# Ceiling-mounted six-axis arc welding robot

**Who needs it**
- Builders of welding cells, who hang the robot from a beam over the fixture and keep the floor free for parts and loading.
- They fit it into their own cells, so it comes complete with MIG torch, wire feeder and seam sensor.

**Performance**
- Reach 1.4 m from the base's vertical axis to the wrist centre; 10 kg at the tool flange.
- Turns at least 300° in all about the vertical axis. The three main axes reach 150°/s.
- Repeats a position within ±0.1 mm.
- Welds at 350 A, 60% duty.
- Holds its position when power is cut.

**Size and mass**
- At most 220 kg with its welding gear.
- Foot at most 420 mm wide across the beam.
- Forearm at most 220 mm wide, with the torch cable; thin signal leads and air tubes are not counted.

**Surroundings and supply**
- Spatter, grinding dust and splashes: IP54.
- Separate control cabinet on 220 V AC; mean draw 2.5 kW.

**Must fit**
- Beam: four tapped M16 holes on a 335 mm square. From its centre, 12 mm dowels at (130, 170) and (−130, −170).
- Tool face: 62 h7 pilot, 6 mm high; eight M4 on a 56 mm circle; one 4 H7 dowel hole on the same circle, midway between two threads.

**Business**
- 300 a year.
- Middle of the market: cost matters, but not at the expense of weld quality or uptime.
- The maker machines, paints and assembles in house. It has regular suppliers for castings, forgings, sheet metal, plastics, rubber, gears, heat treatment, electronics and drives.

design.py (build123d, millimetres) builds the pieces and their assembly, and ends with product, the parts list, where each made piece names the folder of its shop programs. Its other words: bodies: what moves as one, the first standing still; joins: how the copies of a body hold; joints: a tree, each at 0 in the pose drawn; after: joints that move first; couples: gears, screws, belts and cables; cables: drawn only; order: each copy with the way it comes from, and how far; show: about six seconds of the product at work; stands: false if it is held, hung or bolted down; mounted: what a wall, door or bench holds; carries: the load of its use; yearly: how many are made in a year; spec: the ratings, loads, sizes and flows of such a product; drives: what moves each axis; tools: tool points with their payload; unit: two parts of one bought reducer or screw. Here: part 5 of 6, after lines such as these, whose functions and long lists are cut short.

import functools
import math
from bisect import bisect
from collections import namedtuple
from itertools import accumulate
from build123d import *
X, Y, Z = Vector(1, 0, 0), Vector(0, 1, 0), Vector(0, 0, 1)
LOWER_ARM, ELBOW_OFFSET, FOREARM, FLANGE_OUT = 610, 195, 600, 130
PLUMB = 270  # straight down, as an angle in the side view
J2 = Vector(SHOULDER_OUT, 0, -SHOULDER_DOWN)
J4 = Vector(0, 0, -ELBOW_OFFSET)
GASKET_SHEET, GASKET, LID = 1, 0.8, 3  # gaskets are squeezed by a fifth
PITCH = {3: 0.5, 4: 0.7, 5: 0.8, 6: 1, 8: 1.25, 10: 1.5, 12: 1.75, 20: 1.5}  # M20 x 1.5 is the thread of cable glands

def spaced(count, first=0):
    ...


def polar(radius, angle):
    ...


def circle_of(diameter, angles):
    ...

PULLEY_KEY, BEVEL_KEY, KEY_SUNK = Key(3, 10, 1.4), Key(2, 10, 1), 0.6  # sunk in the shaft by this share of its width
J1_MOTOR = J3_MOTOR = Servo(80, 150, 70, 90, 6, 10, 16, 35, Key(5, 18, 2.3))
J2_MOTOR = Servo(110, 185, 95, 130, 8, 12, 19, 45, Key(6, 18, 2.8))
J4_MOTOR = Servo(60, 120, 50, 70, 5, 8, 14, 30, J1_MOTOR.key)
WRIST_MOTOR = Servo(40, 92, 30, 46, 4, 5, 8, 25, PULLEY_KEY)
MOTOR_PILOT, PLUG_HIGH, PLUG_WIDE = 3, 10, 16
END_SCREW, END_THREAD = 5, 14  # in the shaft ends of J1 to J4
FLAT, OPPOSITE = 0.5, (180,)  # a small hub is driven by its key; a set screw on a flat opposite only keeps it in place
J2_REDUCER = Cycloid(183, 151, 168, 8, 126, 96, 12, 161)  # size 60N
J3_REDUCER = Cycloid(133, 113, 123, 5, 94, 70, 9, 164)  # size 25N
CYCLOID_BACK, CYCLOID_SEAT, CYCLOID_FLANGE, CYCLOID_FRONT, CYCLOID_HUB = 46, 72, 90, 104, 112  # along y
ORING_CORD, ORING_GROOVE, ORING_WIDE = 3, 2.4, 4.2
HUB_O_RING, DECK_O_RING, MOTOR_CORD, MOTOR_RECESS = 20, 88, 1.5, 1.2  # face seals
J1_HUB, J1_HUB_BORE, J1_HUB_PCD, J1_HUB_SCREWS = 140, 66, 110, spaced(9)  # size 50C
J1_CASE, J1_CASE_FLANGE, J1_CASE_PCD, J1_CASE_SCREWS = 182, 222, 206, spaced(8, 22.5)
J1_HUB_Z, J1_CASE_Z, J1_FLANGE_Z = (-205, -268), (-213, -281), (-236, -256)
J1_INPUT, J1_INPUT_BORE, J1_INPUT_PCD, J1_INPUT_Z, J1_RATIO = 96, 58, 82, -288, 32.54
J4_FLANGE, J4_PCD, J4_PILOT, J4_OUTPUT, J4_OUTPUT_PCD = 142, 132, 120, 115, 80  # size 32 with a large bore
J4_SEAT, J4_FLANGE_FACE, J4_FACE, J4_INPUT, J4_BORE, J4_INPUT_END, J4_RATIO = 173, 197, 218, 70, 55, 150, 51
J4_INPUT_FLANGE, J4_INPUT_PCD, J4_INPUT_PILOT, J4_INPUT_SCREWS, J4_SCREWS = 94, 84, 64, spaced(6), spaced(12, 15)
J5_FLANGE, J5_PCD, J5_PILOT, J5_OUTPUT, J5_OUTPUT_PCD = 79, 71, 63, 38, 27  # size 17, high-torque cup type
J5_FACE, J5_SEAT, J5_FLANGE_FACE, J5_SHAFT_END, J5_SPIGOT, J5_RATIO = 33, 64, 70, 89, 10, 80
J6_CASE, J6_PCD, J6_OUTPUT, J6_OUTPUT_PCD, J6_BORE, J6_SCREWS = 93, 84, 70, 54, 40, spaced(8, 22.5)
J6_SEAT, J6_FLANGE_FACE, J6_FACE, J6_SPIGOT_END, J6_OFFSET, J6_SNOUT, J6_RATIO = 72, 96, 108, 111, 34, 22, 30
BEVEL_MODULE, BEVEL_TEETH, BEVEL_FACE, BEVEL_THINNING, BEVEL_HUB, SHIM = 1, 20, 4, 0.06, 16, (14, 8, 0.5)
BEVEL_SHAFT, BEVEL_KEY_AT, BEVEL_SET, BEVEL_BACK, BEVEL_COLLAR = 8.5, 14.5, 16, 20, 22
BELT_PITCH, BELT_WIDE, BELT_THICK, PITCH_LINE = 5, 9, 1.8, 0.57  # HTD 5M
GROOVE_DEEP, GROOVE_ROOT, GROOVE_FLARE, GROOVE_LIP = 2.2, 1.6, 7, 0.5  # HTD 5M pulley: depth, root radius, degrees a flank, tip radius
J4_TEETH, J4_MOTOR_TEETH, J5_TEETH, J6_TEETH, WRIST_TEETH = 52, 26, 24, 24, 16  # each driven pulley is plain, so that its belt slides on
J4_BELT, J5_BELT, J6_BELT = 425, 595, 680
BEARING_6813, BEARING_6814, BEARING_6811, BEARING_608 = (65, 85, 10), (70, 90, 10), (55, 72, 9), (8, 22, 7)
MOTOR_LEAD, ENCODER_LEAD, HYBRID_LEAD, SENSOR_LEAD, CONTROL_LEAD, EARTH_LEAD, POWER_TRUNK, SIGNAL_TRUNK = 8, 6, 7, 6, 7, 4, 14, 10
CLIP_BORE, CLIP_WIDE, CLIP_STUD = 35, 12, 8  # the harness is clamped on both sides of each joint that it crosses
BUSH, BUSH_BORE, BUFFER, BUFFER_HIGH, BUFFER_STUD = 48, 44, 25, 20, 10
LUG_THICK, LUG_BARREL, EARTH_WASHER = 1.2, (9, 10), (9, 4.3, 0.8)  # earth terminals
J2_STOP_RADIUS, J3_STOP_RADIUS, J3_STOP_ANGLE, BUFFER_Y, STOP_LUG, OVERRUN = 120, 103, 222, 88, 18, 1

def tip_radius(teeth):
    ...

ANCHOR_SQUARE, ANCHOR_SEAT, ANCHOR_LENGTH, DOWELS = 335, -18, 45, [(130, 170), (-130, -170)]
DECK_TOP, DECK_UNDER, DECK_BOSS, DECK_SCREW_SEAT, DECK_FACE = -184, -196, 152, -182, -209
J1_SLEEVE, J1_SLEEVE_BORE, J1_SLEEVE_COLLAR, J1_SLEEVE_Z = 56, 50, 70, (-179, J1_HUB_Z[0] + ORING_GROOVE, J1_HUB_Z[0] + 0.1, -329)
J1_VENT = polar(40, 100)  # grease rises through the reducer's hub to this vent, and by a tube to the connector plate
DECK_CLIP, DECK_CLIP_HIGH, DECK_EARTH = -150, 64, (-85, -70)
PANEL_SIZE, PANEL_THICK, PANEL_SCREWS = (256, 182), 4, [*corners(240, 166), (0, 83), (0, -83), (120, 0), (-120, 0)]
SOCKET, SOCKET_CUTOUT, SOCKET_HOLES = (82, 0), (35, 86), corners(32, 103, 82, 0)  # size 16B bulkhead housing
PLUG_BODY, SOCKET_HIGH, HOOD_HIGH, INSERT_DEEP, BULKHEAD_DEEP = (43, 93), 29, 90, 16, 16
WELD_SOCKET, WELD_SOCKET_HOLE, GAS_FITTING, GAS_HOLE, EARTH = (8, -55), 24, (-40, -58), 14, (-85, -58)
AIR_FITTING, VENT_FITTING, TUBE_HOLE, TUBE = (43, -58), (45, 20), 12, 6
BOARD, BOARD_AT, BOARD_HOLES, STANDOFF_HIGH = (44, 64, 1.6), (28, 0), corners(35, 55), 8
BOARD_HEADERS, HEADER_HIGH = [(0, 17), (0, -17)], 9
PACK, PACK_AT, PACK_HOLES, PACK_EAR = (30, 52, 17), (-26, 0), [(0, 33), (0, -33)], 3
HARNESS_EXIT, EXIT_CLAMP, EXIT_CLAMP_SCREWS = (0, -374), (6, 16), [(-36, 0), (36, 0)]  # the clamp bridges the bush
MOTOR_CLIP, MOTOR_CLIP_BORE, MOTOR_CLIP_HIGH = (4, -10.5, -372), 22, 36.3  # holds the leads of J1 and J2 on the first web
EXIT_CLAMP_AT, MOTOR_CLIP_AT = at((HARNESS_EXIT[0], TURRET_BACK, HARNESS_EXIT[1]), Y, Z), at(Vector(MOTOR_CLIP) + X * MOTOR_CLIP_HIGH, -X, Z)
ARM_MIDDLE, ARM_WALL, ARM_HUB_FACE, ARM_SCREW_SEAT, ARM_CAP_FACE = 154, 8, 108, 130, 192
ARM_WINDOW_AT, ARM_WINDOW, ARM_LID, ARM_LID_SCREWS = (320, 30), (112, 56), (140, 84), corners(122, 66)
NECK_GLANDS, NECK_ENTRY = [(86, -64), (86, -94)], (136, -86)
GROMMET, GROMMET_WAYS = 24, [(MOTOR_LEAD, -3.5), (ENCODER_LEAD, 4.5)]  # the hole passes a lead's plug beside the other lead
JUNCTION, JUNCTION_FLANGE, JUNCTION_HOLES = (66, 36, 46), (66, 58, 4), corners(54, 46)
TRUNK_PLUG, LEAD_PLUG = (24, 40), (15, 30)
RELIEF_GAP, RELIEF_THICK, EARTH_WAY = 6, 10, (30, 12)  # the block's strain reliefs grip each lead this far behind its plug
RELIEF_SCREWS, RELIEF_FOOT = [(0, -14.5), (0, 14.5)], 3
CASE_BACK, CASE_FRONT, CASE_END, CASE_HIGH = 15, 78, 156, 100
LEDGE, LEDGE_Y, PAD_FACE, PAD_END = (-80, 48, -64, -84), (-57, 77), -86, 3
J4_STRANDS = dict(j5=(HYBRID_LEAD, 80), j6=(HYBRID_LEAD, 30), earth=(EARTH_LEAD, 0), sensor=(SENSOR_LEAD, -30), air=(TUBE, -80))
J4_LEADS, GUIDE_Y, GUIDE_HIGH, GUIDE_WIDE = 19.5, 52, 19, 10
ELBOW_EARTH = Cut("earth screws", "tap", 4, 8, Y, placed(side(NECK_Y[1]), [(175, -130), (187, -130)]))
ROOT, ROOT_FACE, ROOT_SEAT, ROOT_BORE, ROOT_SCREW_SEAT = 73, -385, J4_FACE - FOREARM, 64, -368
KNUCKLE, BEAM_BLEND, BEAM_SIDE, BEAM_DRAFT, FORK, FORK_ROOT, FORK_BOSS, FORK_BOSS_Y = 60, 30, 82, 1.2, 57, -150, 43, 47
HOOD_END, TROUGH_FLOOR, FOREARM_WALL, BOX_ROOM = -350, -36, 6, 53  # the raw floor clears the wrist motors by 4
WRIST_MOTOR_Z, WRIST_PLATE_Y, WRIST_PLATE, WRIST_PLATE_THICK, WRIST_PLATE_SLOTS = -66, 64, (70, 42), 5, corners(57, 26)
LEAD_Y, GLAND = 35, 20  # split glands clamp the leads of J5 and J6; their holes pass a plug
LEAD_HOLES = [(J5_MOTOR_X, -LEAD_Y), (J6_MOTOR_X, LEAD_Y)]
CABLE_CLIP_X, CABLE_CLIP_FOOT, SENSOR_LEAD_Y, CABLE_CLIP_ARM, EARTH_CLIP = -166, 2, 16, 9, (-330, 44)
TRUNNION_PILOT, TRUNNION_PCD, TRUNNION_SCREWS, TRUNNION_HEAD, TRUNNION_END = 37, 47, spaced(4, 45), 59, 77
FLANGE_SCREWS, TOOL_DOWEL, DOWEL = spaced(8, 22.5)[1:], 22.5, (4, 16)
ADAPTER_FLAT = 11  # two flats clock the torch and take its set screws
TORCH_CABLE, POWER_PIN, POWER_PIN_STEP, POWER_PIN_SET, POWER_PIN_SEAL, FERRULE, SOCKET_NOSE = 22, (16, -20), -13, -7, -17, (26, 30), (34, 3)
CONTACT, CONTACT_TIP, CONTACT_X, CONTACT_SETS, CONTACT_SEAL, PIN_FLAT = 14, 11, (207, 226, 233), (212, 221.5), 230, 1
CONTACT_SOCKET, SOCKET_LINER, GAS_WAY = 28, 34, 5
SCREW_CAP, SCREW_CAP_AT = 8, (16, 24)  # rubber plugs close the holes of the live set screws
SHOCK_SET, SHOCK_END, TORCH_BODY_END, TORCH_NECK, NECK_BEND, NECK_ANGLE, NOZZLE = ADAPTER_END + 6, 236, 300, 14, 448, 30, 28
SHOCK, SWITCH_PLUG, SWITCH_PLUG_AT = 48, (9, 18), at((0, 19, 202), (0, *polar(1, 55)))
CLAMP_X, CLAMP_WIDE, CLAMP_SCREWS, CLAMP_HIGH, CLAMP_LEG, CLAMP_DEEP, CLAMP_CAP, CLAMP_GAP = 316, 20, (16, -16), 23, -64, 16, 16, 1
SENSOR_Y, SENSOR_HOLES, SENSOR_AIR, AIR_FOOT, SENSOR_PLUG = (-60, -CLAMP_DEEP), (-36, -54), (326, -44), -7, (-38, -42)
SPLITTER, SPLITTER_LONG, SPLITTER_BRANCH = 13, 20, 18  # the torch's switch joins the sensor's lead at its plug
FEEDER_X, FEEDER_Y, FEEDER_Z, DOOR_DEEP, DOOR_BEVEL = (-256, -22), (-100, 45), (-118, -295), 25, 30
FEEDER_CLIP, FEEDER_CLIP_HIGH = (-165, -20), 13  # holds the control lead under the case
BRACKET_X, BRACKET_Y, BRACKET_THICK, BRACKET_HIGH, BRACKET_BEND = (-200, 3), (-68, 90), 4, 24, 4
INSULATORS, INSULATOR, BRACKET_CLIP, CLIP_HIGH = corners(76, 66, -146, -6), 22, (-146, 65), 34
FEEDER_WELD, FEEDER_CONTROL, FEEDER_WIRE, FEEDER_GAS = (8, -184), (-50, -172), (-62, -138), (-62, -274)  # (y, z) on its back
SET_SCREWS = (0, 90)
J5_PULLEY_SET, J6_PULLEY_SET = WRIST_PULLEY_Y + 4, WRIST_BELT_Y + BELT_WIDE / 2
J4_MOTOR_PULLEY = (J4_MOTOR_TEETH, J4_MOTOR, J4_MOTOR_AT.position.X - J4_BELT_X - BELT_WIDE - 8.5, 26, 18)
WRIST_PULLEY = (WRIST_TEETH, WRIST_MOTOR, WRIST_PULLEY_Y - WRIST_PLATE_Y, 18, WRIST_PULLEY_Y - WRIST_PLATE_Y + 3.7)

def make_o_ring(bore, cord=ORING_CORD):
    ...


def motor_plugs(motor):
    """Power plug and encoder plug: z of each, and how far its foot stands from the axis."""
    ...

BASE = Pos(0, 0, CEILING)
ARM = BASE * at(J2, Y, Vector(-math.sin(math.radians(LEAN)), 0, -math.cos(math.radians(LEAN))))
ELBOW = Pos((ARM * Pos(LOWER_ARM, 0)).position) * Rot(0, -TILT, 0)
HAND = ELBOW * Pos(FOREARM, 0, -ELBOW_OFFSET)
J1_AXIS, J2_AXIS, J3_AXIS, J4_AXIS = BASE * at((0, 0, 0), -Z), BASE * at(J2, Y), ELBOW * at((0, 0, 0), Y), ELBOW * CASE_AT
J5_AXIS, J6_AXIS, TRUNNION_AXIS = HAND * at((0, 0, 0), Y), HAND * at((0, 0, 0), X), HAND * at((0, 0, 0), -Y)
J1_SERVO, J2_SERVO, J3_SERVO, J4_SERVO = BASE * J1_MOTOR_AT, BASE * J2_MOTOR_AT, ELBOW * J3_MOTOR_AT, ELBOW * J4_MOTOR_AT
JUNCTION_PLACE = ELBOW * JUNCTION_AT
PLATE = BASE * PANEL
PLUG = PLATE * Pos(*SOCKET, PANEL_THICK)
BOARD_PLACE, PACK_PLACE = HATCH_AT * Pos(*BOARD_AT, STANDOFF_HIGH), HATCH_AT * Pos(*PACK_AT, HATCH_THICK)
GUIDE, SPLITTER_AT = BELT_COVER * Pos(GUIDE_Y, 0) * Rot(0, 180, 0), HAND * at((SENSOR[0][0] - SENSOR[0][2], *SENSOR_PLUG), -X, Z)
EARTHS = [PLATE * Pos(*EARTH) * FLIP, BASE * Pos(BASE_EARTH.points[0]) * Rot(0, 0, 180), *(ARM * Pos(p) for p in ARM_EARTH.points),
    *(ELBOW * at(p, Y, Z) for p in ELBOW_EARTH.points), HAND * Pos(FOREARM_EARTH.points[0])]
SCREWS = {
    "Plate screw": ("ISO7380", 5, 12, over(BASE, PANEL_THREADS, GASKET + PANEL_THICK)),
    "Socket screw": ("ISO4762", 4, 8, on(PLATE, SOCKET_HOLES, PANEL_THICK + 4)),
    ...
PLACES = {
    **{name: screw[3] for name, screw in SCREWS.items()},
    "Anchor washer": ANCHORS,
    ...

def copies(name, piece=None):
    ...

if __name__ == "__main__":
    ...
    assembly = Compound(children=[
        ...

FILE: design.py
        J4_AXIS * Pos(0, 0, POWER_PIN_SEAL) * make_o_ring(CONTACT_TIP - 2 * MOTOR_RECESS, MOTOR_CORD),  # Power pin O-ring-1
        *copies("Plate screw"),  # Plate screw
        *copies("Socket screw"),  # Socket screw
        *copies("Earth screw"),  # Earth screw
        *copies("Casting earth screw"),  # Casting earth screw
        *copies("Deck clip screw"),  # Deck clip screw
        *copies("Exit clamp screw"),  # Exit clamp screw
        *copies("Guide screw"),  # Guide screw
        *copies("Cable clip screw"),  # Cable clip screw
        *copies("Battery lid screw"),  # Battery lid screw
        *copies("Board screw"),  # Board screw
        *copies("Pack screw"),  # Pack screw
        *copies("J1 hub screw"),  # J1 hub screw
        *copies("Deck plug"),  # Deck plug
        *copies("Foot lid screw"),  # Foot lid screw
        *copies("J1 case screw"),  # J1 case screw
        *copies("J1 gear screw"),  # J1 gear screw
        *copies("Turret screw"),  # Turret screw
        *copies("J1 motor screw"),  # J1 motor screw
        *copies("J1 pinion screw"),  # J1 pinion screw
        *copies("J2 case screw"),  # J2 case screw
        *copies("J2 motor screw"),  # J2 motor screw
        *copies("J2 input screw"),  # J2 input screw
        *copies("J2 hub screw"),  # J2 hub screw
        *copies("Cover screw"),  # Cover screw
        *copies("Turret grease plug"),  # Turret grease plug
        *copies("Stop screw"),  # Stop screw

        *copies("Arm grease plug"),  # Arm grease plug
        *copies("Arm cap screw"),  # Arm cap screw
        *copies("Arm lid screw"),  # Arm lid screw
        *copies("Arm clip screw"),  # Arm clip screw
        *copies("J3 hub screw"),  # J3 hub screw
        *copies("J3 case screw"),  # J3 case screw
        *copies("J3 motor screw"),  # J3 motor screw
        *copies("J3 input screw"),  # J3 input screw
        *copies("Elbow grease plug"),  # Elbow grease plug
        *copies("Elbow lid screw"),  # Elbow lid screw
        *copies("Junction screw"),  # Junction screw
        *copies("Relief screw"),  # Relief screw
        *copies("J4 case screw"),  # J4 case screw
        *copies("J4 shaft screw"),  # J4 shaft screw
        *copies("J4 pulley screw"),  # J4 pulley screw
        *copies("J4 motor set screw"),  # J4 motor set screw
        *copies("J4 motor screw"),  # J4 motor screw
        *copies("J4 plate screw"),  # J4 plate screw
        *copies("Belt cover screw"),  # Belt cover screw
        *copies("Bracket screw"),  # Bracket screw
        *copies("Feeder screw"),  # Feeder screw
        *copies("Bracket clip screw"),  # Bracket clip screw
        *copies("Root screw"),  # Root screw
        *copies("J5 case screw"),  # J5 case screw
        *copies("J5 output screw"),  # J5 output screw
        *copies("J5 pulley set screw"),  # J5 pulley set screw
        *copies("J5 motor set screw"),  # J5 motor set screw
        *copies("J5 motor screw"),  # J5 motor screw
        *copies("J5 plate screw"),  # J5 plate screw
        *copies("J6 pulley set screw"),  # J6 pulley set screw
        *copies("J6 motor set screw"),  # J6 motor set screw
        *copies("J6 motor screw"),  # J6 motor screw
        *copies("J6 plate screw"),  # J6 plate screw
        *copies("Far cover screw"),  # Far cover screw
        *copies("Near cover screw"),  # Near cover screw
        *copies("Forearm lid screw"),  # Forearm lid screw
        *copies("Trunnion screw"),  # Trunnion screw
        *copies("Bevel pinion set screw"),  # Bevel pinion set screw
        *copies("Bevel wheel set screw"),  # Bevel wheel set screw
        *copies("Wrist grease plug"),  # Wrist grease plug
        *copies("J6 case screw"),  # J6 case screw
        *copies("Wrist ring screw"),  # Wrist ring screw
        *copies("Flange screw"),  # Flange screw
        *copies("Adapter screw"),  # Adapter screw
        *copies("Torch set screw"),  # Torch set screw
        *copies("Power pin set screw"),  # Power pin set screw
        *copies("Contact screw"),  # Contact screw
        *copies("Clamp screw"),  # Clamp screw
        *copies("Sensor screw"),  # Sensor screw
    ])


# ================================================================ cables
def point(frame, x, y, z):
    return (frame * Pos(x, y, z)).position


def heading(frame, way):
    return (frame * Pos(way)).position - frame.position


def way(body, frame, *points):
    """Corners of a cable's way, held by one body."""
    return [(body, point(frame, *p)) for p in points]


def beside(path, offset):
    """The same way for one strand of a bundle, which starts offset from its middle; each corner says how far inside the bend it lies."""
    offset, points, out = Vector(offset), [p for _, p in path], []
    ahead = [(b - a).normalized() for a, b in zip(points, points[1:])]
    for (body, p), before, after in zip(path, ahead[:1] + ahead, ahead + ahead[-1:]):
        mitre = offset - before * (offset.dot(after) / (1 + before.dot(after)))
        inward = after - before * before.dot(after)
        out.append((body, p + mitre, offset.dot(inward) / (inward.length + 1e-6)))
        offset = mitre - after * mitre.dot(after)
    return out


def cable(diameter, finish, path, radius=None):
    """A cable along straight runs, its corners rounded with the radius, or with as much of it as the runs have room for."""
    wanted, points = radius or 3.3 * diameter, [corner[1] for corner in path]
    ahead = [(b - a).normalized() for a, b in zip(points, points[1:])]
    turns = [0, *(math.radians(a.get_angle(b)) for a, b in zip(ahead, ahead[1:])), 0]
    room = [(b - a).length / (math.tan(s / 2) + math.tan(t / 2) + 1e-6) for a, b, s, t in zip(points, points[1:], turns, turns[1:])]
    through = [(*path[0][:2], ahead[0])]
    for (body, p, *inside), before, after, turn, *most in zip(path[1:], ahead, ahead[1:], turns[1:], room, room[1:]):
        radius = min(TRUNK_BEND - inside[0] if inside else wanted, *most)
        run = radius * math.tan(turn / 2)
        if run < 1:
            through.append((body, p, after))
            continue
        middle = p + (after - before).normalized() * (radius / math.cos(turn / 2) - radius)
        through += [(body, p - before * run, before), *([(body, middle, (before + after).normalized())] if turn > 0.8 else []), (body, p + after * run, after)]
    through = [b for a, b in zip([None, *through], through) if (not a or (b[1] - a[1]).dot(b[2]) > 1) and (b[1] - points[-1]).length > 1]
    through.append((*path[-1][:2], ahead[-1]))
    return {"d": diameter, "finish": finish, "through": [[body, [round(v, 2) for v in p], [round(v, 4) for v in d]] for body, p, d in through]}


def from_panel(x, y, deep, *then):
    return way("base", PLATE, (x, y, -deep), (x, y, -deep - 50)) + way("base", BASE, *then)


def lead(body, frame, motor, which, side, run):
    """The last run of a lead, into the side of a motor's plug."""
    z, foot = motor_plugs(motor)[which]
    return way(body, frame, *((foot + PLUG_HIGH / 2 + 1, side * (PLUG_WIDE / 2 + out), z) for out in (run, 0)))


HARNESS_Z, LOOP_Y, TRUNK_BEND, STRAND_BEND, SOCKET_BACK = ARM_CAP_FACE + GASKET - CLIP_HIGH, 284, 60, 52, INSERT_DEEP - PANEL_THICK
# Where each strand lies in the harness as it leaves the deck clip
WELDING, POWER, SIGNAL, GAS, AIR = (0, -2.1, -8.4), (0, 1.6, 10.1), (0, 9.2, 0.8), (0, 10.5, -8.2), (0, 11.5, 8.5)
BOND, ELBOW_BOND = (0, 14.7, -3.8), (0, -10, 8)
J1_POWER, J1_ENCODER, J2_POWER, J2_ENCODER = (0, -13.1, -2.4), (0, -5.2, 2.7), (0, -12.1, 5.6), (0, -8.4, 11.6)
# From the deck clip the harness arches over the sleeve, so that it has the length to take the twist of J1: x and z of its corners
DECK_EYE, ARCH_TOP, ARCH_FRONT = DECK_TOP + DECK_CLIP_HIGH, -52, 28
ARCH = [(DECK_CLIP - 16, DECK_EYE), (DECK_CLIP + 44, DECK_EYE), (DECK_CLIP + 78, ARCH_TOP), (ARCH_FRONT, ARCH_TOP), (ARCH_FRONT, -134), (0, -170)]
IN_BASE = way("base", BASE, *((x, 0, z) for x, z in ARCH), (0, 0, J1_SLEEVE_Z[3] + 30))
# The loop under the shoulder hangs as low as the power trunk and the welding lead can bend
TRUNK = [
    *IN_BASE,
    *way("turret", BASE, (0, 0, HARNESS_EXIT[1]), (0, 240, HARNESS_EXIT[1]), (30, 240, -600), (192, 260, -638), (J2.X, LOOP_Y, J2.Z)),
    *way("lower arm", ARM, (-9, -4, HARNESS_Z), (J2_STOP_RADIUS, 48, HARNESS_Z), (ARM_WINDOW_AT[0] - 60, ARM_WINDOW_AT[1], HARNESS_Z),
        (ARM_WINDOW_AT[0] + 60, ARM_WINDOW_AT[1], HARNESS_Z), (LOWER_ARM + 12, 0, HARNESS_Z)),
    *way("elbow", ELBOW, (0, LOOP_Y, 0)),
]
TO_JUNCTION = TRUNK + way("elbow", ELBOW, (NECK_ENTRY[0] - 50, LOOP_Y, NECK_ENTRY[1] - 12))
CLIP_Z, BACK, OUTSIDE_Y = PAD_FACE - BRACKET_THICK - CLIP_HIGH, FEEDER_X[0], 92
TO_FEEDER = TO_JUNCTION + way("elbow", ELBOW, (70, 104, -146), (-90, BRACKET_CLIP[1], CLIP_Z), (-200, BRACKET_CLIP[1], CLIP_Z))


def gathered(path, strand):
    """A strand of the harness, from where it gathers before the deck clip."""
    return [("base", path[0][1] + Vector(strand) * 1.9 - X * 50), *beside(path, strand)]


def down_j1(strand, under):
    """With the harness through the deck clip and the sleeve, and straight on through the turret's clip."""
    return gathered(IN_BASE, strand) + way("turret", BASE, *((strand[2], strand[1], MOTOR_CLIP[2] - z) for z in (0, under)))


def from_plug(name, copy, run):
    """The first run of a lead, out of its plug on the junction block."""
    long = (TRUNK_PLUG if name == "Trunk plug" else LEAD_PLUG)[1]
    return way("elbow", PLACES[name][copy - 1], (0, 0, long), (0, 0, long + run))


def through_j4(strand, outside=OUTSIDE_Y):
    """From the far side through the guide behind the belt cover, and through the J4 sleeve beside the torch cable."""
    (y, z), x = polar(J4_LEADS, J4_STRANDS[strand][1]), CASE_BACK - GASKET - LID - GUIDE_HIGH
    return (way("elbow", J4_AXIS, (outside, z, x), (GUIDE_Y, z, x), (y, z, x), (y, z, x + 24)) + way("forearm", J4_AXIS, (y, z, J4_FACE + 12)))


def from_junction(copy, strand):
    return from_plug("Lead plug", copy, NECK_ENTRY[1] - JUNCTION[1] / 2 - LEAD_PLUG[1] - J4.Z - polar(J4_LEADS, J4_STRANDS[strand][1])[1]) + through_j4(strand)


def wrist_lead(copy, strand, hole, *over):
    return cable(HYBRID_LEAD, BLACK, from_junction(copy, strand) + way("forearm", HAND, *over, (*hole, 14), (*hole, WRIST_MOTOR_Z + 7)))


def sensor_lead(side, start, *loop):
    """Along the trough's floor, through its clip and out under the fork."""
    y, z = SENSOR_LEAD_Y * side, TROUGH_FLOOR + CABLE_CLIP_FOOT + SENSOR_LEAD / 2
    return [*start, *way("forearm", HAND, (-322, y, z), (FORK_ROOT + 30, y, z), (-60, 26 * side, -58)), *way("flange", HAND, *loop)]


def at_lug(body, copy, run=16):
    return way(body, EARTHS[copy - 1], (LUG_BARREL[0], 0, LUG_BARREL[1] + run), (LUG_BARREL[0], 0, LUG_BARREL[1]))


def earth_lead(path, radius=STRAND_BEND):
    return cable(EARTH_LEAD, "green plastic", path, radius)


def elbow_lead(copy, gland, which, out, motor_run):
    """Across the neck, slack enough for the lid to be lifted, and through its way in a grommet."""
    diameter, y = GROMMET_WAYS[which]
    return cable(diameter, BLACK, from_plug("Lead plug", copy, 18) + way("elbow", PLACES["Grommet"][gland], (0, y, -27), (0, y, out)) + motor_run)


# Supply and stop circuit. The cabinet (220 V AC, left out) holds a 16 A breaker, a fuse for each low-voltage rail, the six drives, the
# safety board and the stop button's two contactors, which take away the drives' torque and the brake rail, so that all six brakes close.
#   Drive rail   310 V DC link, three phases to each motor:  J1 and J3 4.8 A (14.4 A peak), J2 7.5 A (22.5 A), J4 2.8 A (8.4 A), J5 and J6 1.1 A (3.3 A)
#   Brake rail   24 V DC, 2.5 A in all, one relay output an axis, on a pair in that motor's power lead
#   Encoder rail 5 V DC, 1.2 A in all, with a screened data pair to each drive
#   Backup rail  3.6 V from the battery pack through the battery board, 0.2 mA, spliced into the encoder leads at the main socket
#   Feeder rail  24 V DC 4 A in the power trunk: feed motor and gas valve; the shock sensor's switch has its own lead to the seam sensor's
#                splitter, and both return in the sensor's lead and the signal trunk
#   Welding      350 A at 60% duty on 70 mm2 with a 105 C jacket, from its own socket to the feeder and on through the torch cable, whose pins
#                are clamped in feeder and torch; insulators, boot, liner and insulating flange part it from the arm and the seam sensor; it
#                returns from the work to the welder outside the robot
#   Earth        leads to the connector plate, the base, and from casting to casting down the arm; the turret through its motors' earth cores
# Gas goes from its fitting through the feeder's valve into the torch cable. Wire comes from the user's drum into the feeder's upper fitting,
# through a loose conduit that is not part of the robot. Compressed air has its own fitting and tube to the seam sensor's throttle.
# J1 to J4: a power lead (4 x 1 mm2 and the brake pair) and an encoder lead each; those of J1 and J2 come straight from the main socket.
# J3 to J6: power trunk (1 mm2 for J3 and earth, 0.75 for J4 and the feeder, 0.34 for J5 and J6, 0.25 for the brakes) and signal trunk to the
# junction block; from there the leads of J3 and J4, and one hybrid lead each (4 x 0.34 mm2, brake and encoder pairs) to J5 and J6.
# Clamps: deck clip | J1 | motor lead clip, exit clamp | J2 | arm's clip | J3 | trunk clamp, bracket's clip, lead clamp | J4 | glands, clips.
# Between them lie robot cables, rated for 360 degrees of twist a metre.
BLACK, BULKHEAD_BACK = "black rubber", BULKHEAD_DEEP - PANEL_THICK
CABLES = [
    cable(22, BLACK, way("base", PLUG, (0, 0, HOOD_HIGH + 30), (0, 0, HOOD_HIGH + 80), (0, -44, 230), (0, -150, 460)), 200),  # to the cabinet
    earth_lead(way("base", PLATE, (SOCKET[0] - 6, -38, -SOCKET_BACK), (SOCKET[0] - 6, -38, -30), (SOCKET[0] - 40, -74, -30), (EARTH[0] + 40, -74, -27))
        + at_lug("base", 1)),
    earth_lead(from_panel(SOCKET[0] + 6, -38, SOCKET_BACK) + at_lug("base", 2)),
    earth_lead(from_panel(SOCKET[0] - 12, -2, SOCKET_BACK, (-250, 20, -118)) + gathered(TRUNK, BOND)[:-2]
        + way("lower arm", ARM, (450, 54, 150), (490, 36, 135), (550, -22, 135)) + at_lug("lower arm", 4, 22)),
    earth_lead(at_lug("lower arm", 3)[::-1] + beside(TO_JUNCTION, ELBOW_BOND)[-6:-1]
        + way("elbow", JUNCTION_PLACE, (-20, 22, 200), (*EARTH_WAY, 170), (*EARTH_WAY, 70)) + at_lug("elbow", 5, 24)),
    earth_lead(at_lug("elbow", 6)[::-1] + way("elbow", ELBOW, (ELBOW_EARTH.points[1].X, OUTSIDE_Y - 6, J4.Z)) + through_j4("earth", OUTSIDE_Y - 6)
        + way("forearm", HAND, (EARTH_CLIP[0] - 15, EARTH_CLIP[1], 0)) + at_lug("forearm", 7, -TROUGH_FLOOR - LUG_BARREL[1]), 14),
    *(cable(1.4, finish, way("base", PACK_PLACE, (0, 17 + k, PACK[2]), (0, 17 + k, 28))
        + way("base", BOARD_PLACE, (BOARD_HEADERS[0][0], 17 + k, 22), (BOARD_HEADERS[0][0], 17 + k, BOARD[2] + HEADER_HIGH)))
      for finish, k in (("red plastic", 1), (BLACK, -1))),  # battery, plus and minus
    cable(2, "red plastic", way("base", BOARD_PLACE, (*BOARD_HEADERS[1], BOARD[2] + HEADER_HIGH), (*BOARD_HEADERS[1], 26))
        + way("base", PLATE, (SOCKET[0] - 10, 38, -29), (SOCKET[0] - 10, 38, -SOCKET_BACK))),  # backup rail
    cable(TUBE, "white plastic", from_panel(*VENT_FITTING, BULKHEAD_BACK, (-240, -45, -70), (DECK_CLIP, J1_VENT[1], -70),
        (*J1_VENT, -70), (*J1_VENT, DECK_SCREW_SEAT + 20)), 30),  # grease vent of J1
    cable(MOTOR_LEAD, BLACK, from_panel(SOCKET[0] + 10, -26, SOCKET_BACK) + down_j1(J1_POWER, 34)
        + lead("turret", J1_SERVO, J1_MOTOR, 0, -1, 40)),  # J1 power and brake
    cable(ENCODER_LEAD, BLACK, from_panel(SOCKET[0], -8, SOCKET_BACK) + down_j1(J1_ENCODER, 50)
        + lead("turret", J1_SERVO, J1_MOTOR, 1, -1, 40)),  # J1 encoder
    cable(MOTOR_LEAD, BLACK, from_panel(SOCKET[0] + 10, 8, SOCKET_BACK) + down_j1(J2_POWER, 44) + way("turret", BASE, (34, -50, -440))
        + lead("turret", J2_SERVO, J2_MOTOR, 0, -1, 50)),  # J2 power and brake
    cable(ENCODER_LEAD, BLACK, from_panel(SOCKET[0] + 10, 26, SOCKET_BACK) + down_j1(J2_ENCODER, 28)
        + way("turret", BASE, (32, -56, -412), (104, -95, -412)) + lead("turret", J2_SERVO, J2_MOTOR, 1, -1, 45)),  # J2 encoder
    cable(POWER_TRUNK, BLACK, from_panel(SOCKET[0] - 8, 22, SOCKET_BACK) + gathered(TO_JUNCTION, POWER)[:-1] + from_plug("Trunk plug", 1, 128)[::-1],
        STRAND_BEND),  # power trunk
    cable(SIGNAL_TRUNK, BLACK, from_panel(SOCKET[0] - 11, -16, SOCKET_BACK) + gathered(TO_JUNCTION, SIGNAL)[:-1] + from_plug("Trunk plug", 2, 146)[::-1],
        STRAND_BEND),  # signal trunk
    # The welding lead's loop behind the feeder is widened to what 70 mm2 can bend
    cable(17, BLACK, from_panel(*WELD_SOCKET, BULKHEAD_BACK) + gathered(TO_FEEDER, WELDING)
        + way("elbow", ELBOW, (BACK - 104, 112, CLIP_Z + 14), (BACK - 104, *FEEDER_WELD), (BACK - 44, *FEEDER_WELD)), 56),  # welding current
    cable(8, "blue plastic", from_panel(*GAS_FITTING, BULKHEAD_BACK) + gathered(TO_FEEDER, GAS)
        + way("elbow", ELBOW, (BACK - 62, 60, CLIP_Z - 12), (BACK - 62, -20, -140), (BACK - 116, -62, -196), (BACK - 80, *FEEDER_GAS),
            (BACK - 30, *FEEDER_GAS)), STRAND_BEND),  # gas
    elbow_lead(1, 0, 0, 31, lead("elbow", J3_SERVO, J3_MOTOR, 0, 1, 24)),  # J3 power and brake
    elbow_lead(2, 0, 1, 51, lead("elbow", J3_SERVO, J3_MOTOR, 1, 1, 30)),  # J3 encoder
    elbow_lead(3, 1, 0, 29, lead("elbow", J4_SERVO, J4_MOTOR, 0, 1, 28)),  # J4 power and brake
    elbow_lead(4, 1, 1, 23, way("elbow", ELBOW, (150, -80, -122)) + lead("elbow", J4_SERVO, J4_MOTOR, 1, 1, 22)),  # J4 encoder
    wrist_lead(5, "j5", LEAD_HOLES[0], (-345, 0, 21), (-300, -LEAD_Y, 14)),  # J5 motor, brake and encoder
    wrist_lead(6, "j6", LEAD_HOLES[1], (-330, LEAD_Y, 14)),  # J6 motor, brake and encoder
    # The torch cable runs straight; as J5 bends it bows out through the open trough and fork. It has no rotary joint and takes the
    # twist of J4 and J6, whose sum the controller keeps within 270 degrees each way.
    cable(TORCH_CABLE, BLACK, way("elbow", J4_AXIS, (0, 0, FERRULE[1])) + way("forearm", HAND, (ROOT_SEAT, 0, 0), (HOOD_END, 0, 0))
        + way("wrist", HAND, (J6_SEAT, 0, 0)) + way("flange", HAND, (J6_SPIGOT_END, 0, 0))),
    cable(CONTROL_LEAD, BLACK, way("elbow", ELBOW, (BACK - 30, *FEEDER_CONTROL), (BACK - 78, *FEEDER_CONTROL), (BACK - 78, -50, -272), (BACK - 6, -40, -330),
        *((FEEDER_CLIP[0] + x, FEEDER_CLIP[1], FEEDER_Z[1] - FEEDER_CLIP_HIGH) for x in (-40, 56)), (-90, 70, -308), (-20, OUTSIDE_Y, -235))
        + from_plug("Lead plug", 8, 100)[::-1], 70),  # feeder control
    # The sensor's lead and tube hang in loops that are long enough for the whole of J5 and J6
    cable(SENSOR_LEAD, BLACK, sensor_lead(1, from_junction(7, "sensor"), (-10, 26, -70), (216, 160, -176), (222, *SENSOR_PLUG))
        + way("flange", SPLITTER_AT, (0, 0, SPLITTER_LONG)), 40),  # seam sensor
    cable(TUBE, "white plastic", sensor_lead(-1, from_panel(*AIR_FITTING, BULKHEAD_BACK, (-250, -20, -100)) + gathered(TO_JUNCTION, AIR)[:-1]
        + way("elbow", ELBOW, (150, LOOP_Y + 10, -50), (190, 240, -130)) + through_j4("air", 150),
        (-10, -26, -70), (52, -30, -112), (190, -40, -134), (300, -68, -96), (338, -70, -10), (318, -62, 50), (266, -48, 46),
        (272, SENSOR_AIR[1], AIR_FOOT + 14), (SENSOR_AIR[0] - 12, SENSOR_AIR[1], AIR_FOOT + 20)), STRAND_BEND),  # air that keeps its window clear
    cable(SENSOR_LEAD, BLACK, way("flange", J6_AXIS * SWITCH_PLUG_AT, (0, 0, SWITCH_PLUG[1]), (0, 0, 46))
        + way("flange", SPLITTER_AT, (50, 0, SPLITTER_LONG / 2), (SPLITTER_BRANCH, 0, SPLITTER_LONG / 2))),  # shock sensor's switch
]


# ================================================================ product
def every(*names):
    """The copies of these pieces; a name that ends in its number is one copy."""
    return [copy for name in names for copy in ([name] if name.rpartition("-")[2].isdigit() else [f"{name}-{k + 1}" for k in range(len(PLACES.get(name,
        [0])))])]


def made(name, material, finish):
    return {name: {"folder": name.lower().replace(" ", "_"), "material": material, "finish": finish}}


def bought(name, what, finish, grams=None, threads=(), **more):
    return {name: {"bought": what, "finish": finish, **({"grams": grams} if grams else {}), **({"threads": list(threads)} if threads else {}), **more}}


def thread(size, start, end, points=((0, 0),), male=False, pitch=None):
    return [{"male": male, "d": size, "pitch": pitch or PITCH[size], "from": [x, y, start], "to": [x, y, end]} for x, y in points]


def cross_thread(size, outer, bore, z, angles):
    return [{"male": False, "d": size, "pitch": PITCH[size], "from": [*polar(outer / 2, a), z], "to": [*polar(bore / 2, a), z]} for a in angles]


def servo(name, motor, rating, grams, hold):
    """hold: what the brake holds at least, in N m at the motor; 1.3 times the joint's load."""
    what = f"AC servo motor IP65 {motor.frame} frame 220 V {rating}, with 24 V brake of at least {hold} N m and absolute encoder"
    end = thread(END_SCREW, motor.reach, motor.reach - END_THREAD) if motor is not WRIST_MOTOR else ()
    return {**bought(f"{name} stator", what, "black paint", round(0.58 * grams)), **bought(f"{name} brake", what, "black paint", round(0.18 * grams)),
            **bought(f"{name} encoder", what, "black plastic", round(0.04 * grams)), **bought(f"{name} rotor", what, "steel", round(0.2 * grams), end)}


def reducer(name, what, parts):
    return {k: v for part, grams, threads in parts for k, v in bought(f"{name} reducer {part}", what, "steel", grams, threads).items()}


def o_ring(name, bore, cord=ORING_CORD):
    return bought(f"{name} O-ring", f"ORING {bore:g}x{cord}", BLACK, material=NBR)


def parallel_key(name, key, grams):
    return bought(f"{name} key", f"parallel key DIN 6885 A {key.wide}x{key.wide}x{key.long}", "steel", grams)


def bearing(name, what, grams):
    return {**bought(f"{name} inner", what, "steel", round(0.4 * grams)), **bought(f"{name} outer", what, "steel", round(0.6 * grams))}


ORANGE, IRON, CAST, SHEET, NBR = "#f4401a paint", "ductile iron", "aluminium A356", "aluminium 5052-H32", "rubber NBR"
MAIN_PLUG, FEEDER = "heavy-duty connector size 16B, bulkhead socket with hood, levers and gland", "MIG feeder unit 24 V 80 W, four rolls, with gas valve"
TORCH, SEAM = "air-cooled robot MIG torch 350 A with shock sensor", "laser seam sensor 24 V 8 W with a purged window and its air throttle"
BACKUP = "encoder battery unit 3.6 V 5 Ah, two ER14505 with fuse in a holder"
TORCH_LEAD, JUNCTION_UNIT = "through-arm torch cable 350 A with liner, boot and both pins", "sealed junction block IP65 with ten keyed plugs and strain reliefs"
hub_threads = lambda unit: thread(8, CYCLOID_HUB, CYCLOID_HUB - 16, circle_of(unit.hub_pcd, spaced(unit.hub_screws)))
PIECES = {
    **made("Base", IRON, ORANGE), **made("Turret", IRON, ORANGE), **made("Shoulder cover", CAST, ORANGE), **made("Lower arm", CAST, ORANGE),
    **made("Elbow housing", CAST, ORANGE), **made("Forearm", CAST, ORANGE), **made("Near forearm cover", CAST, ORANGE),
    **made("Far forearm cover", CAST, ORANGE),
    **made("Wrist housing", CAST, ORANGE), **made("Wrist ring", "aluminium 6061-T6", ORANGE),
    **made("Foot lid", "steel DC01", ORANGE), **made("Connector plate", "steel DC01", ORANGE), **made("Battery lid", "steel DC01", ORANGE),
    **made("Battery board", "FR4", "green plastic"),
    **made("Arm cap", SHEET, ORANGE), **made("Arm lid", SHEET, ORANGE), **made("Elbow lid", SHEET, ORANGE), **made("Belt cover", SHEET, ORANGE),
    **made("Forearm lid", SHEET, ORANGE),
    **made("Connector gasket", NBR, BLACK), **made("Elbow gasket", NBR, BLACK), **made("Belt gasket", NBR, BLACK), **made("Forearm gasket", NBR, BLACK),
    **made("J1 ring", "structural steel S355", "blackened steel"), **made("J1 gear", "case-hardening steel 16MnCr5", "steel"),
    **made("J1 pinion", "case-hardening steel 16MnCr5", "steel"),
    **made("J1 sleeve", "steel C45", "steel"), **made("Stop bush", "steel C45", "blackened steel"),
    **made("J4 shaft", "aluminium 6061-T6", "aluminium"), **made("J4 pulley", "aluminium 6061-T6", "aluminium"),
    **made("J4 sleeve", "aluminium 6061-T6", "aluminium"),
    **made("J4 motor plate", "aluminium 6061-T6", ORANGE), **made("Wrist motor plate", "mild steel S235", "zinc steel"),
    **made("J5 pulley", "aluminium 6061-T6", "aluminium"),
    **made("Trunnion", "steel C45", "blackened steel"), **made("Pinion shaft", "alloy steel 42CrMo4", "blackened steel"),
    **made("Tool flange", "alloy steel 42CrMo4", "steel"), **made("Torch adapter", "brass C360", "brass"),
    **made("Sensor clamp", "phenolic laminate", "black plastic"), **made("Clamp cap", "phenolic laminate", "black plastic"),
    **made("Feeder bracket", "mild steel S235", "grey paint"), **made("Hub ring", "structural steel S355", "zinc steel"),
    **made("Foot gasket", NBR, BLACK), **made("Battery gasket", NBR, BLACK), **made("Cap gasket", NBR, BLACK), **made("Arm gasket", NBR, BLACK),
    **made("Forearm lid gasket", NBR, BLACK), **made("J3 hub ring", "structural steel S355", "zinc steel"),
    **made("Insulating flange", "phenolic laminate", "#e6cf8c plastic"),
    **servo("J1 motor", J1_MOTOR, "750 W 2.39 N m, 5000 rpm at most", 3000, 1.5),
    **servo("J2 motor", J2_MOTOR, "1500 W 4.77 N m, 5000 rpm at most", 7500, 4.5),
    **servo("J3 motor", J3_MOTOR, "750 W 2.39 N m, 5000 rpm at most", 3000, 1.5),
    **servo("J4 motor", J4_MOTOR, "400 W 1.27 N m, 6000 rpm at most", 1600, 0.3),
    **servo("Wrist motor", WRIST_MOTOR, "100 W 0.32 N m, 6000 rpm at most", 650, 0.32),
    **reducer("J1", "hollow cycloidal reducer size 50C, 32.54:1",
        [("hub", 6200, thread(10, -J1_HUB_Z[0], 20 - J1_HUB_Z[0], circle_of(J1_HUB_PCD, J1_HUB_SCREWS))), ("case", 7600, ()),
         ("input", 800, thread(5, -J1_INPUT_Z, -J1_INPUT_Z - 10, circle_of(J1_INPUT_PCD, spaced(6))))]),
    **reducer("J2", "cycloidal reducer size 60N, 161:1", [("hub", 5400, hub_threads(J2_REDUCER)), ("case", 3500, ()), ("input", 280, ())]),
    **reducer("J3", "cycloidal reducer size 25N, 164:1", [("hub", 2400, hub_threads(J3_REDUCER)), ("case", 1400, ()), ("input", 450, ())]),
    **reducer("J4", "large-bore strain wave reducer size 32, 50:1",
        [("output", 2000, thread(5, J4_FACE, J4_FACE - 13, circle_of(J4_OUTPUT_PCD, J4_SCREWS))), ("case", 1600, ()),
         ("input", 900, thread(4, J4_INPUT_END, J4_INPUT_END + 10, circle_of(J4_INPUT_PCD, J4_INPUT_SCREWS)))]),
    **reducer("J5", "high-torque cup strain wave reducer size 17, 80:1",
        [("output", 170, thread(5, J5_FACE, J5_FACE + 9, circle_of(J5_OUTPUT_PCD, spaced(6)))), ("case", 480, ()), ("input", 70, ())]),
    **reducer("J6", "hollow rotary gear reducer, bore 40, offset input, 30:1",
        [("output", 520, thread(3, J6_FACE, J6_FACE - 9, circle_of(J6_OUTPUT_PCD, FLANGE_SCREWS))), ("case", 780, ()), ("input", 30, ())]),
    **bearing("J1 bearing", "ball bearing 6813 65x85x10", 125), **bearing("J4 bearing", "ball bearing 6814-2RS 70x90x10", 135),
    **bearing("J5 bearing", "ball bearing 6811-2RS 55x72x9", 83),
    **bearing("Pinion bearing", "BEARING 608", 12),  # the kind with two rubber seals
    **bought("J1 lip seal", "shaft seal 56x72x8", BLACK, 14, material=NBR), **bought("J6 lip seal", "shaft seal 70x85x7", BLACK, 15, material=NBR),
    **bought("J4 V-ring", "V-ring 50A", BLACK, 5, material=NBR), **bought("Sealing cap", "rubber-covered sealing cap 37x5", BLACK, 7, material=NBR),
    **bought("Tool dowel", f"zirconia ceramic locating pin {DOWEL[0]}x{DOWEL[1]} with a collar", "white plastic", 1.2, material="ceramic"),
    **bought("Screw sleeve", "insulating shoulder sleeve for M4, 6x8", "black plastic", 0.4, material="PPS-GF40"),
    **bought("Screw cap", "rubber blanking plug 8", BLACK, 0.6, material=NBR), "Adapter washer": {"bought": "ISO7089 M4", "finish": "zinc steel"},
    # A ring on a pilot is a little stretched in its groove
    **o_ring("J1", J1_CASE - 2 * ORING_CORD), **o_ring("J2", J2_REDUCER.pilot - 2 * ORING_CORD), **o_ring("J3", J3_REDUCER.pilot - 2 * ORING_CORD),
    **o_ring("J6", J6_SNOUT - 2 * MOTOR_CORD, MOTOR_CORD), **o_ring("Trunnion", TRUNNION_PILOT, MOTOR_CORD),
    **o_ring("Contact pin", CONTACT_TIP - 2 * MOTOR_CORD, MOTOR_CORD), **o_ring("Power pin", CONTACT_TIP - 2 * MOTOR_CORD, MOTOR_CORD),
    **o_ring("Deck", DECK_O_RING), **o_ring("Hub", HUB_O_RING),
    **o_ring("J1 motor", J1_MOTOR.pilot, MOTOR_CORD), **o_ring("J2 motor", J2_MOTOR.pilot, MOTOR_CORD), **o_ring("J3 motor", J3_MOTOR.pilot, MOTOR_CORD),
    **parallel_key("J1", J1_MOTOR.key, 4), **parallel_key("J2", J2_MOTOR.key, 4), **parallel_key("J3", J3_MOTOR.key, 4), **parallel_key("J4", J4_MOTOR.key, 4),
    **parallel_key("Pulley", PULLEY_KEY, 0.7), **parallel_key("Bevel", BEVEL_KEY, 0.3),
    **bought("J1 pinion washer", "shaft end washer 22x5.5x2", "blackened steel", 6),
    **{k: v for name, long in (("J4", J4_BELT), ("J5", J5_BELT), ("J6", J6_BELT)) for k,
        v in bought(f"{name} belt", f"toothed belt HTD {long}-5M-{BELT_WIDE}", BLACK, round(long / 28), material="rubber CR").items()},
    **bought("J4 motor pulley", "flanged pulley HTD 26-5M-9, bore 14 with keyway", "aluminium", 42,
        cross_thread(3, J4_MOTOR_PULLEY[3], J4_MOTOR.shaft, J4_MOTOR_PULLEY[4], OPPOSITE)),
    **bought("Wrist pulley", "flanged pulley HTD 16-5M-9, bore 8 with keyway", "aluminium", 17,
        cross_thread(3, WRIST_PULLEY[3], WRIST_MOTOR.shaft, WRIST_PULLEY[4], OPPOSITE)),

    **bought("J6 pulley", "plain pulley HTD 24-5M-9, bore 8 with keyway", "aluminium", 25,
        cross_thread(3, 2 * (tip_radius(J6_TEETH) - GROOVE_DEEP), BEARING_608[0], J6_PULLEY_SET, OPPOSITE)),
    **{k: v for name in ("Bevel pinion", "Bevel wheel") for k, v in bought(name, "hardened mitre gear module 1, 20 teeth, bore 8 with keyway", "steel", 16,
        cross_thread(3, BEVEL_HUB, BEARING_608[0], BEVEL_SET, OPPOSITE)).items()},
    **bought("Bevel shim", "shim ring DIN 988 8x14, 0.3 to 0.7 as the mesh asks", "steel", 0.4),
    **{k: v for name, finish in (("J1 buffer", "#f4401a plastic"), ("Buffer", BLACK)) for k,
        v in bought(name, "polyurethane buffer 25x20 with M8 stud", finish, 22, thread(8, 0, -BUFFER_STUD, male=True), material="rubber PU").items()},
    **bought("Harness bush", f"rubber cable bush {BUSH}x{BUSH_BORE} for a 3 wall", BLACK, 12, material=NBR),
    **bought("Turret bush", f"rubber cable bush {BUSH}x{BUSH_BORE} for a 9 wall", BLACK, 16, material=NBR),
    **bought("Grommet", "split two-way rubber grommet 24, ways 8 and 6, for a 3 wall", BLACK, 5, material=NBR),
    **bought("Lead gland", "split cable gland M20x1.5 with strain relief, 5 to 8", "black plastic", 10, thread(GLAND, 0, -FOREARM_WALL, male=True)),
    **bought("Dust bush", "rubber cable plug for a 50 bore", BLACK, 10, material=NBR),
    **bought("Harness clip", "cushioned harness clip 35 on a stem, M5", "black plastic", 12, thread(5, 0, 10)),
    **bought("Deck clip", "cushioned harness clip 35 on a long stem, M5", "black plastic", 18, thread(5, 0, 10)),
    **bought("Motor lead clip", "cushioned harness clip 22 on a stem, M5 stud", "black plastic", 8, thread(5, 0, -CLIP_STUD, male=True)),
    **bought("Earth clip", "cushioned cable clip 4 on a stem, M4 stud", "black plastic", 3, thread(4, 0, -CLIP_STUD, male=True)),
    **bought("Exit clamp", "split flange cable clamp 35, cushioned", "black plastic", 25),
    **bought("Lead guide", "split cable guide, five ways, on a stem, M5", "black plastic", 8, thread(5, 0, 10)),
    **bought("Cable clip", "P-clip cable clamp 6, M4", "black plastic", 1),
    **bought("Earth lug", "toothed ring terminal M4, angled, 4 mm2", "brass", 2), "Earth washer": {"bought": "ISO7089 M4", "finish": "zinc steel"},
    **bought("Main socket", MAIN_PLUG, "light grey paint", 280), **bought("Plug hood", MAIN_PLUG, "light grey paint", 300),
    **bought("Plug lever", MAIN_PLUG, "zinc steel", 25), **bought("Plug gland", MAIN_PLUG, "chrome", 90),
    **bought("Welding socket", "welding panel socket 50-70, 400 A", "dark red plastic", 120, thread(WELD_SOCKET_HOLE, 0, -BULKHEAD_DEEP, male=True, pitch=1.5)),
    **bought("Welding socket nut", "lock nut M24x1.5", "brass", 16, thread(WELD_SOCKET_HOLE, 0, 6, pitch=1.5)),
    **bought("Gas fitting", "bulkhead push-in fitting 8, M14x1", "brass", 35, thread(GAS_HOLE, 0, -BULKHEAD_DEEP, male=True, pitch=1)),
    **bought("Gas fitting nut", "lock nut M14x1", "brass", 6, thread(GAS_HOLE, 0, 5, pitch=1)),
    **bought("Tube fitting", "bulkhead push-in fitting 6, M12x1", "brass", 25, thread(TUBE_HOLE, 0, -BULKHEAD_DEEP, male=True, pitch=1)),
    **bought("Tube fitting nut", "lock nut M12x1", "brass", 4, thread(TUBE_HOLE, 0, 4, pitch=1)),
    **bought("Vent fitting", "push-in fitting 6, M6", "brass", 8, thread(6, 0, -6, male=True)),
    **bought("Battery pack", BACKUP, "blue plastic", 40), **bought("Pack holder", BACKUP, "black plastic", 8),
    **bought("Board header", "JST XH header with plug, 2 poles", "white plastic", 1), "Standoff": {"bought": "STANDOFF M3x8"},
    **bought("Junction block", JUNCTION_UNIT, "black plastic", 180, thread(4, JUNCTION[2], JUNCTION[2] - 8, RELIEF_SCREWS)),
    **bought("Trunk plug", JUNCTION_UNIT, "black plastic", 40),
    **bought("Lead plug", JUNCTION_UNIT, "black plastic", 12), **bought("Trunk clamp", JUNCTION_UNIT, "black plastic", 25),
    **bought("Lead clamp", JUNCTION_UNIT, "black plastic", 25),
    **bought("Insulator", "standoff insulator 22x28, M6", "dark red plastic", 25, [*thread(6, 0, -8, male=True), *thread(6, 28, 17)]),
    **bought("Feeder case", FEEDER, "dark grey paint", 1500,
        [*thread(6, FEEDER_Z[0], FEEDER_Z[0] - 10, INSULATORS), *thread(4, FEEDER_Z[1], FEEDER_Z[1] + 10, [FEEDER_CLIP])]),
    **bought("Feeder clip", "cushioned cable clip 7 on a stem, M4 stud", "black plastic", 3, thread(4, 0, -CLIP_STUD, male=True)),
    **bought("Feeder door", FEEDER, "#e8485c paint", 400),
    **bought("Feeder drive", FEEDER, "aluminium", 3200), **bought("Feeder latch", FEEDER, "black plastic", 10),
    **bought("Feeder hinge", FEEDER, "black plastic", 15),
    **bought("Feeder fitting", FEEDER, "chrome", 40), **bought("Feeder power boot", FEEDER, "black plastic", 150),
    **bought("Feeder torch socket", FEEDER, "black plastic", 120, cross_thread(6, 2 * SCREW_CAP_AT[0] - 2, POWER_PIN[0], POWER_PIN_SET, (PLUMB,))),
    **bought("Torch shock sensor", TORCH, "chrome", 290, cross_thread(5, 37, 2 * ADAPTER_FLAT, SHOCK_SET, SET_SCREWS)),
    **bought("Torch socket", TORCH, "brass", 120, [t for z in CONTACT_SETS for t in cross_thread(6, CONTACT_SOCKET, CONTACT - 2 * PIN_FLAT, z, (0,))]),
    **bought("Torch socket liner", TORCH, "black plastic", 14), **bought("Torch switch plug", TORCH, "black plastic", 3),
    **bought("Torch plug", TORCH_LEAD, "black plastic", 120), **bought("Power pin", TORCH_LEAD, "brass", 110),
    **bought("Contact pin", TORCH_LEAD, "brass", 24), **bought("Power pin boot", TORCH_LEAD, BLACK, 16, material="rubber CR"),
    **bought("Torch holder", TORCH, "black plastic", 260), **bought("Torch neck", TORCH, "brass", 300),
    **bought("Seam sensor", SEAM, "#7a1420 paint", 480,
        [{"male": False, "d": 5, "pitch": PITCH[5], "from": [CLAMP_X, SENSOR_Y[1], z], "to": [CLAMP_X, SENSOR_Y[1] - 11, z]} for z in SENSOR_HOLES]),
    **bought("Sensor air fitting", SEAM, "white plastic", 10), **bought("Sensor case screw", SEAM, "steel", 0.6),
    **bought("Sensor splitter", SEAM, "black plastic", 12),
    "Anchor bolt": {"bought": f"ISO4017 M16x{ANCHOR_LENGTH}", "finish": "zinc steel"}, "Anchor washer": {"bought": "ISO7089 M16", "finish": "zinc steel"},
    **{name: {"bought": f"{standard} M{size}x{length}"} for name, (standard, size, length, _) in SCREWS.items()},
}
PIECES["Turret screw"]["finish"] = PIECES["Turret grease plug"]["finish"] = PIECES["Elbow grease plug"]["finish"] = ORANGE
PIECES["J3 motor screw"]["finish"] = "zinc steel"


def motor_case(name, copy=1):
    return [f"{name} motor {part}-{copy}" for part in ("stator", "brake", "encoder")]


def whole_motor(name, copy=1):
    return [*motor_case(name, copy), f"{name} motor rotor-{copy}"]


FEEDER_PARTS = ["Feeder case", "Feeder door", "Feeder drive", "Feeder latch", "Feeder hinge", "Feeder fitting", "Feeder power boot", "Feeder torch socket"]
TORCH_PARTS = ["Torch shock sensor", "Torch socket liner", "Torch socket", "Torch switch plug", "Torch holder", "Torch neck"]
PLUG_PARTS, JUNCTION_PARTS = ["Plug hood", "Plug gland", "Plug lever"], ["Junction block", "Trunk plug", "Lead plug", "Trunk clamp", "Lead clamp"]
SENSOR_PARTS = ["Seam sensor", "Sensor air fitting", "Sensor case screw", "Sensor splitter"]


def earths(*copies):
    """Lug, washer and screw of these earth points on the castings."""
    return [name for k in copies for name in (f"Earth lug-{k}", f"Earth washer-{k}", f"Casting earth screw-{k - 1}")]


BODIES = {
    "base": every("Base"),
    "turret": every("Turret", "J1 reducer case", "J1 ring", "J1 O-ring", "J1 case screw", "Turret screw", "J1 bearing outer", "J1 lip seal", *motor_case("J1"),
        "J1 motor screw", "J1 motor O-ring", "J2 motor O-ring", "J2 reducer case", "J2 O-ring",
                    "J2 case screw", *motor_case("J2"), "J2 motor screw", "Shoulder cover", "Cover screw", "Turret grease plug", "Buffer-1", "Buffer-2",
                    "Turret bush", "Motor lead clip", "Exit clamp", "Exit clamp screw"),
    "J1 input": every("J1 reducer input", "J1 gear", "J1 gear screw", "J1 bearing inner"),
    "J1 rotor": every("J1 motor rotor", "J1 key", "J1 pinion", "J1 pinion washer", "J1 pinion screw"),
    "J2 rotor": every("J2 motor rotor", "J2 key", "J2 reducer input", "J2 input screw"),
    "lower arm": every("Lower arm", "J2 reducer hub", "J2 hub screw", "J3 reducer hub", "J3 hub screw", "Stop bush", "Stop screw", "Arm cap", "Arm cap screw",
        "Arm lid", "Arm lid screw",
                       "Harness clip-1", "Arm clip screw", "Harness bush", "Hub O-ring", "Hub ring", "J3 hub ring", "Cap gasket", "Arm gasket",
                       "Arm grease plug", *earths(3, 4)),
    "elbow": every("Elbow housing", "J3 reducer case", "J3 O-ring", "J3 case screw", *motor_case("J3"), "J3 motor screw", "J3 motor O-ring",
        "Elbow grease plug", "Buffer-3", "Buffer-4", *earths(5, 6), "Power pin", "Power pin boot", "Power pin O-ring", "Power pin set screw", "Screw cap-1",
                   "Elbow gasket", "Elbow lid", "Elbow lid screw", *JUNCTION_PARTS, "Junction screw", "Relief screw", "Grommet", "J4 reducer case",
                   "J4 case screw", "J4 bearing outer", "J4 belt",
                   "J4 motor plate", *motor_case("J4"), "J4 motor screw", "J4 plate screw", "Belt gasket", "Belt cover", "Belt cover screw", "Feeder bracket",
                   "Bracket screw", "Insulator", "Feeder screw",
                   "Harness clip-2", "Bracket clip screw", "Lead guide", "Guide screw", "Feeder clip", *FEEDER_PARTS),
    "J3 rotor": every("J3 motor rotor", "J3 key", "J3 reducer input", "J3 input screw"),
    "J4 input": every("J4 reducer input", "J4 shaft", "J4 shaft screw", "J4 bearing inner", "J4 pulley", "J4 pulley screw"),
    "J4 rotor": every("J4 motor rotor", "J4 key", "J4 motor pulley", "J4 motor set screw"),
    "forearm": every("Forearm", "J4 reducer output", "J4 sleeve", "J4 V-ring", "Root screw", "Forearm lid", "Forearm lid screw", "Forearm gasket",
        "Near forearm cover", "Far forearm cover", "Near cover screw", "Far cover screw",
                     "Wrist motor plate", *motor_case("Wrist"), *motor_case("Wrist", 2), "J5 motor screw", "J6 motor screw", "J5 plate screw", "J6 plate screw",
                     "J5 belt", "J6 belt", "Lead gland", "Earth clip", *earths(7),
                     "J5 reducer case", "J5 case screw", "J5 bearing outer", "Forearm lid gasket", "Cable clip", "Cable clip screw"),
    "J5 input": every("J5 reducer input", "Pulley key-3", "J5 pulley", "J5 pulley set screw"),
    "J5 rotor": every("Wrist motor rotor-1", "Pulley key-1", "Wrist pulley-1", "J5 motor set screw"),
    "J6 rotor": every("Wrist motor rotor-2", "Pulley key-2", "Wrist pulley-2", "J6 motor set screw"),
    "wrist": every("Wrist housing", "J5 reducer output", "J5 output screw", "Trunnion", "Trunnion screw", "J5 bearing inner", "Pinion bearing outer",
        "J6 reducer case", "J6 case screw", "J6 O-ring", "Trunnion O-ring", "Sealing cap", "Wrist grease plug",
                   "Wrist ring", "Wrist ring screw", "J6 lip seal"),
    "J6 pinion": every("Pinion shaft", "Pinion bearing inner", "Bevel key-1", "Bevel pinion", "Bevel pinion set screw", "Bevel shim-1", "Pulley key-4",
        "J6 pulley", "J6 pulley set screw"),
    "J6 input": every("J6 reducer input", "Bevel key-2", "Bevel wheel", "Bevel wheel set screw", "Bevel shim-2"),
    "flange": every("Tool flange", "J6 reducer output", "Flange screw", "Torch plug", "Contact pin", "Contact pin O-ring", "Insulating flange", "Tool dowel",
        "Torch adapter", "Screw sleeve", "Adapter washer", "Adapter screw", *TORCH_PARTS, "Torch set screw", "Contact screw", "Screw cap-2", "Screw cap-3",
        "Sensor clamp", "Clamp cap", "Clamp screw", *SENSOR_PARTS, "Sensor screw"),
}


def hinge(name, fixed, moving, frame, z, span=None, pose=0):
    """A hinge about a frame's Z; its range is counted from the pose as drawn."""
    return {"name": name, "type": "hinge", "on": fixed, "moves": moving, "at": list(point(frame, 0, 0, z)), "axis": list(heading(frame, Z)),
        **({"range": [a - pose for a in span]} if span else {})}


def put(frame, direction, travel, *names):
    return {"put": [c for name in names for c in ([name] if name[0] == "@" else every(name))], "from": [round(v, 6) for v in heading(frame, direction)],
        "travel": travel}


def screw_in(name, which=None):
    """One step for screws that go in side by side, or one each where they point different ways."""
    places, names = PLACES[name], every(name)
    travel = (SCREWS[name][2] if name in SCREWS else 12) + 4
    pairs = [(n, p) for k, (n, p) in enumerate(zip(names, places), 1) if not which or k in which]
    if all((heading(p, Z) - heading(pairs[0][1], Z)).length < 1e-6 for _, p in pairs):
        return [put(pairs[0][1], Z, travel, *(n for n, _ in pairs))]
    return [put(p, Z, travel, n) for n, p in pairs]


def first(*names):
    return {"put": every(*names)}


def group(name, *steps):
    return {"group": name, "steps": list(steps)}


def earth(copy, travel):
    return [put(EARTHS[copy - 1], Z, travel, name) for name in earths(copy)]


def wrist_drive(axis, frame, copy):
    return [
        group(f"{axis} motor", first(*whole_motor("Wrist", copy)), put(frame, Z, 30, f"Wrist motor plate-{copy}"), *screw_in(f"{axis} motor screw"),
            put(frame, X, 10, f"Pulley key-{copy}"), put(frame, Z, 25, f"Wrist pulley-{copy}"), *screw_in(f"{axis} motor set screw")),
        put(frame, Z, 140, f"@{axis} motor"), *screw_in(f"{axis} plate screw"), {"put": every(f"{axis} belt"), "in_place": "wound"},
    ]


ORDER = [
    first("Base"), put(BASE, -Z, 120, "J1 sleeve"), put(BASE, -Z, 140, "Deck O-ring"),
    {"put": every("Deck clip"), "path": [[0, 0, 10], [40, 0, 0], [0, 0, 200]]}, put(BASE, -Z, 120, "Deck clip screw"),
    *earth(2, 200), *screw_in("J1 buffer"), put(BASE, -Z, 120, "Deck plug"), put(BASE, Z, 200, "Vent fitting"), put(BASE, Z, 200, "Dust bush-1"),
    group("J1 drive", first("J1 reducer hub", "J1 reducer case", "J1 reducer input"), put(BASE, -Z, 40, "J1 ring"), *screw_in("J1 case screw"),
        put(BASE, -Z, 20, "J1 O-ring"),
          put(BASE, -Z, 10, "J1 gear"), *screw_in("J1 gear screw"), put(BASE, -Z, 15, "J1 bearing inner", "J1 bearing outer")),
    put(BASE, -Z, 130, "@J1 drive"), *screw_in("J1 hub screw"),
    group("turret", first("Turret"), put(BASE, Z, 60, "J1 lip seal"), *screw_in("Buffer", (1, 2)), put(BASE, Y, 120, "Turret bush"),
        put(BASE, Y, 120, "Exit clamp"), put(BASE, Y, 120, "Exit clamp screw"), put(MOTOR_CLIP_AT, Z, 140, "Motor lead clip")),
    put(BASE, -Z, 70, "@turret"), *screw_in("Turret screw"), put(BASE, -Z, 280, "Dust bush-2"),
    group("J1 motor", first(*whole_motor("J1")), put(J1_SERVO, Z, 40, "J1 motor O-ring"), put(J1_SERVO, X, 10, "J1 key"), put(J1_SERVO, Z, 40, "J1 pinion"),
        put(J1_SERVO, Z, 10, "J1 pinion washer"), *screw_in("J1 pinion screw")),
    put(J1_SERVO, -Z, 320, "@J1 motor"), *screw_in("J1 motor screw"),
    group("J2 reducer", first("J2 reducer case", "J2 reducer hub", "J2 reducer input"), put(J2_AXIS, -Z, 50, "J2 O-ring")),
    put(J2_AXIS, Z, 100, "@J2 reducer"), *screw_in("J2 case screw"),
    group("J2 motor", first(*whole_motor("J2")), put(J2_SERVO, Z, 50, "J2 motor O-ring"), put(J2_SERVO, X, 10, "J2 key")),
    put(J2_SERVO, -Z, 240, "@J2 motor"), *screw_in("J2 motor screw"), put(J2_AXIS, Z, 70, "J2 input screw"), *screw_in("Turret grease plug"),
    group("lower arm", first("Lower arm"), put(ARM, -Z, 35, "Stop bush"), *screw_in("Stop screw"), put(ARM, -Z, 40, "Hub O-ring")),
    put(ARM, Z, 110, "@lower arm"), put(ARM, Z, 70, "Hub ring"), put(ARM, Z, 100, "J2 hub screw"), *earth(3, 70),
    group("J3 reducer", first("J3 reducer case", "J3 reducer hub", "J3 reducer input"), put(J3_AXIS, -Z, 80, "J3 O-ring")),
    group("J3 motor", first(*whole_motor("J3")), put(J3_SERVO, Z, 40, "J3 motor O-ring"), put(J3_SERVO, X, 10, "J3 key")),
    group("J4 reducer", first("J4 reducer case", "J4 reducer output", "J4 reducer input"), put(J4_AXIS, Z, 215, "J4 sleeve"), put(J4_AXIS, -Z, 145, "J4 shaft"),
          *screw_in("J4 shaft screw"), put(J4_AXIS, -Z, 80, "J4 bearing inner", "J4 bearing outer"), put(J4_AXIS, -Z, 70, "J4 pulley"),
          *screw_in("J4 pulley screw")),
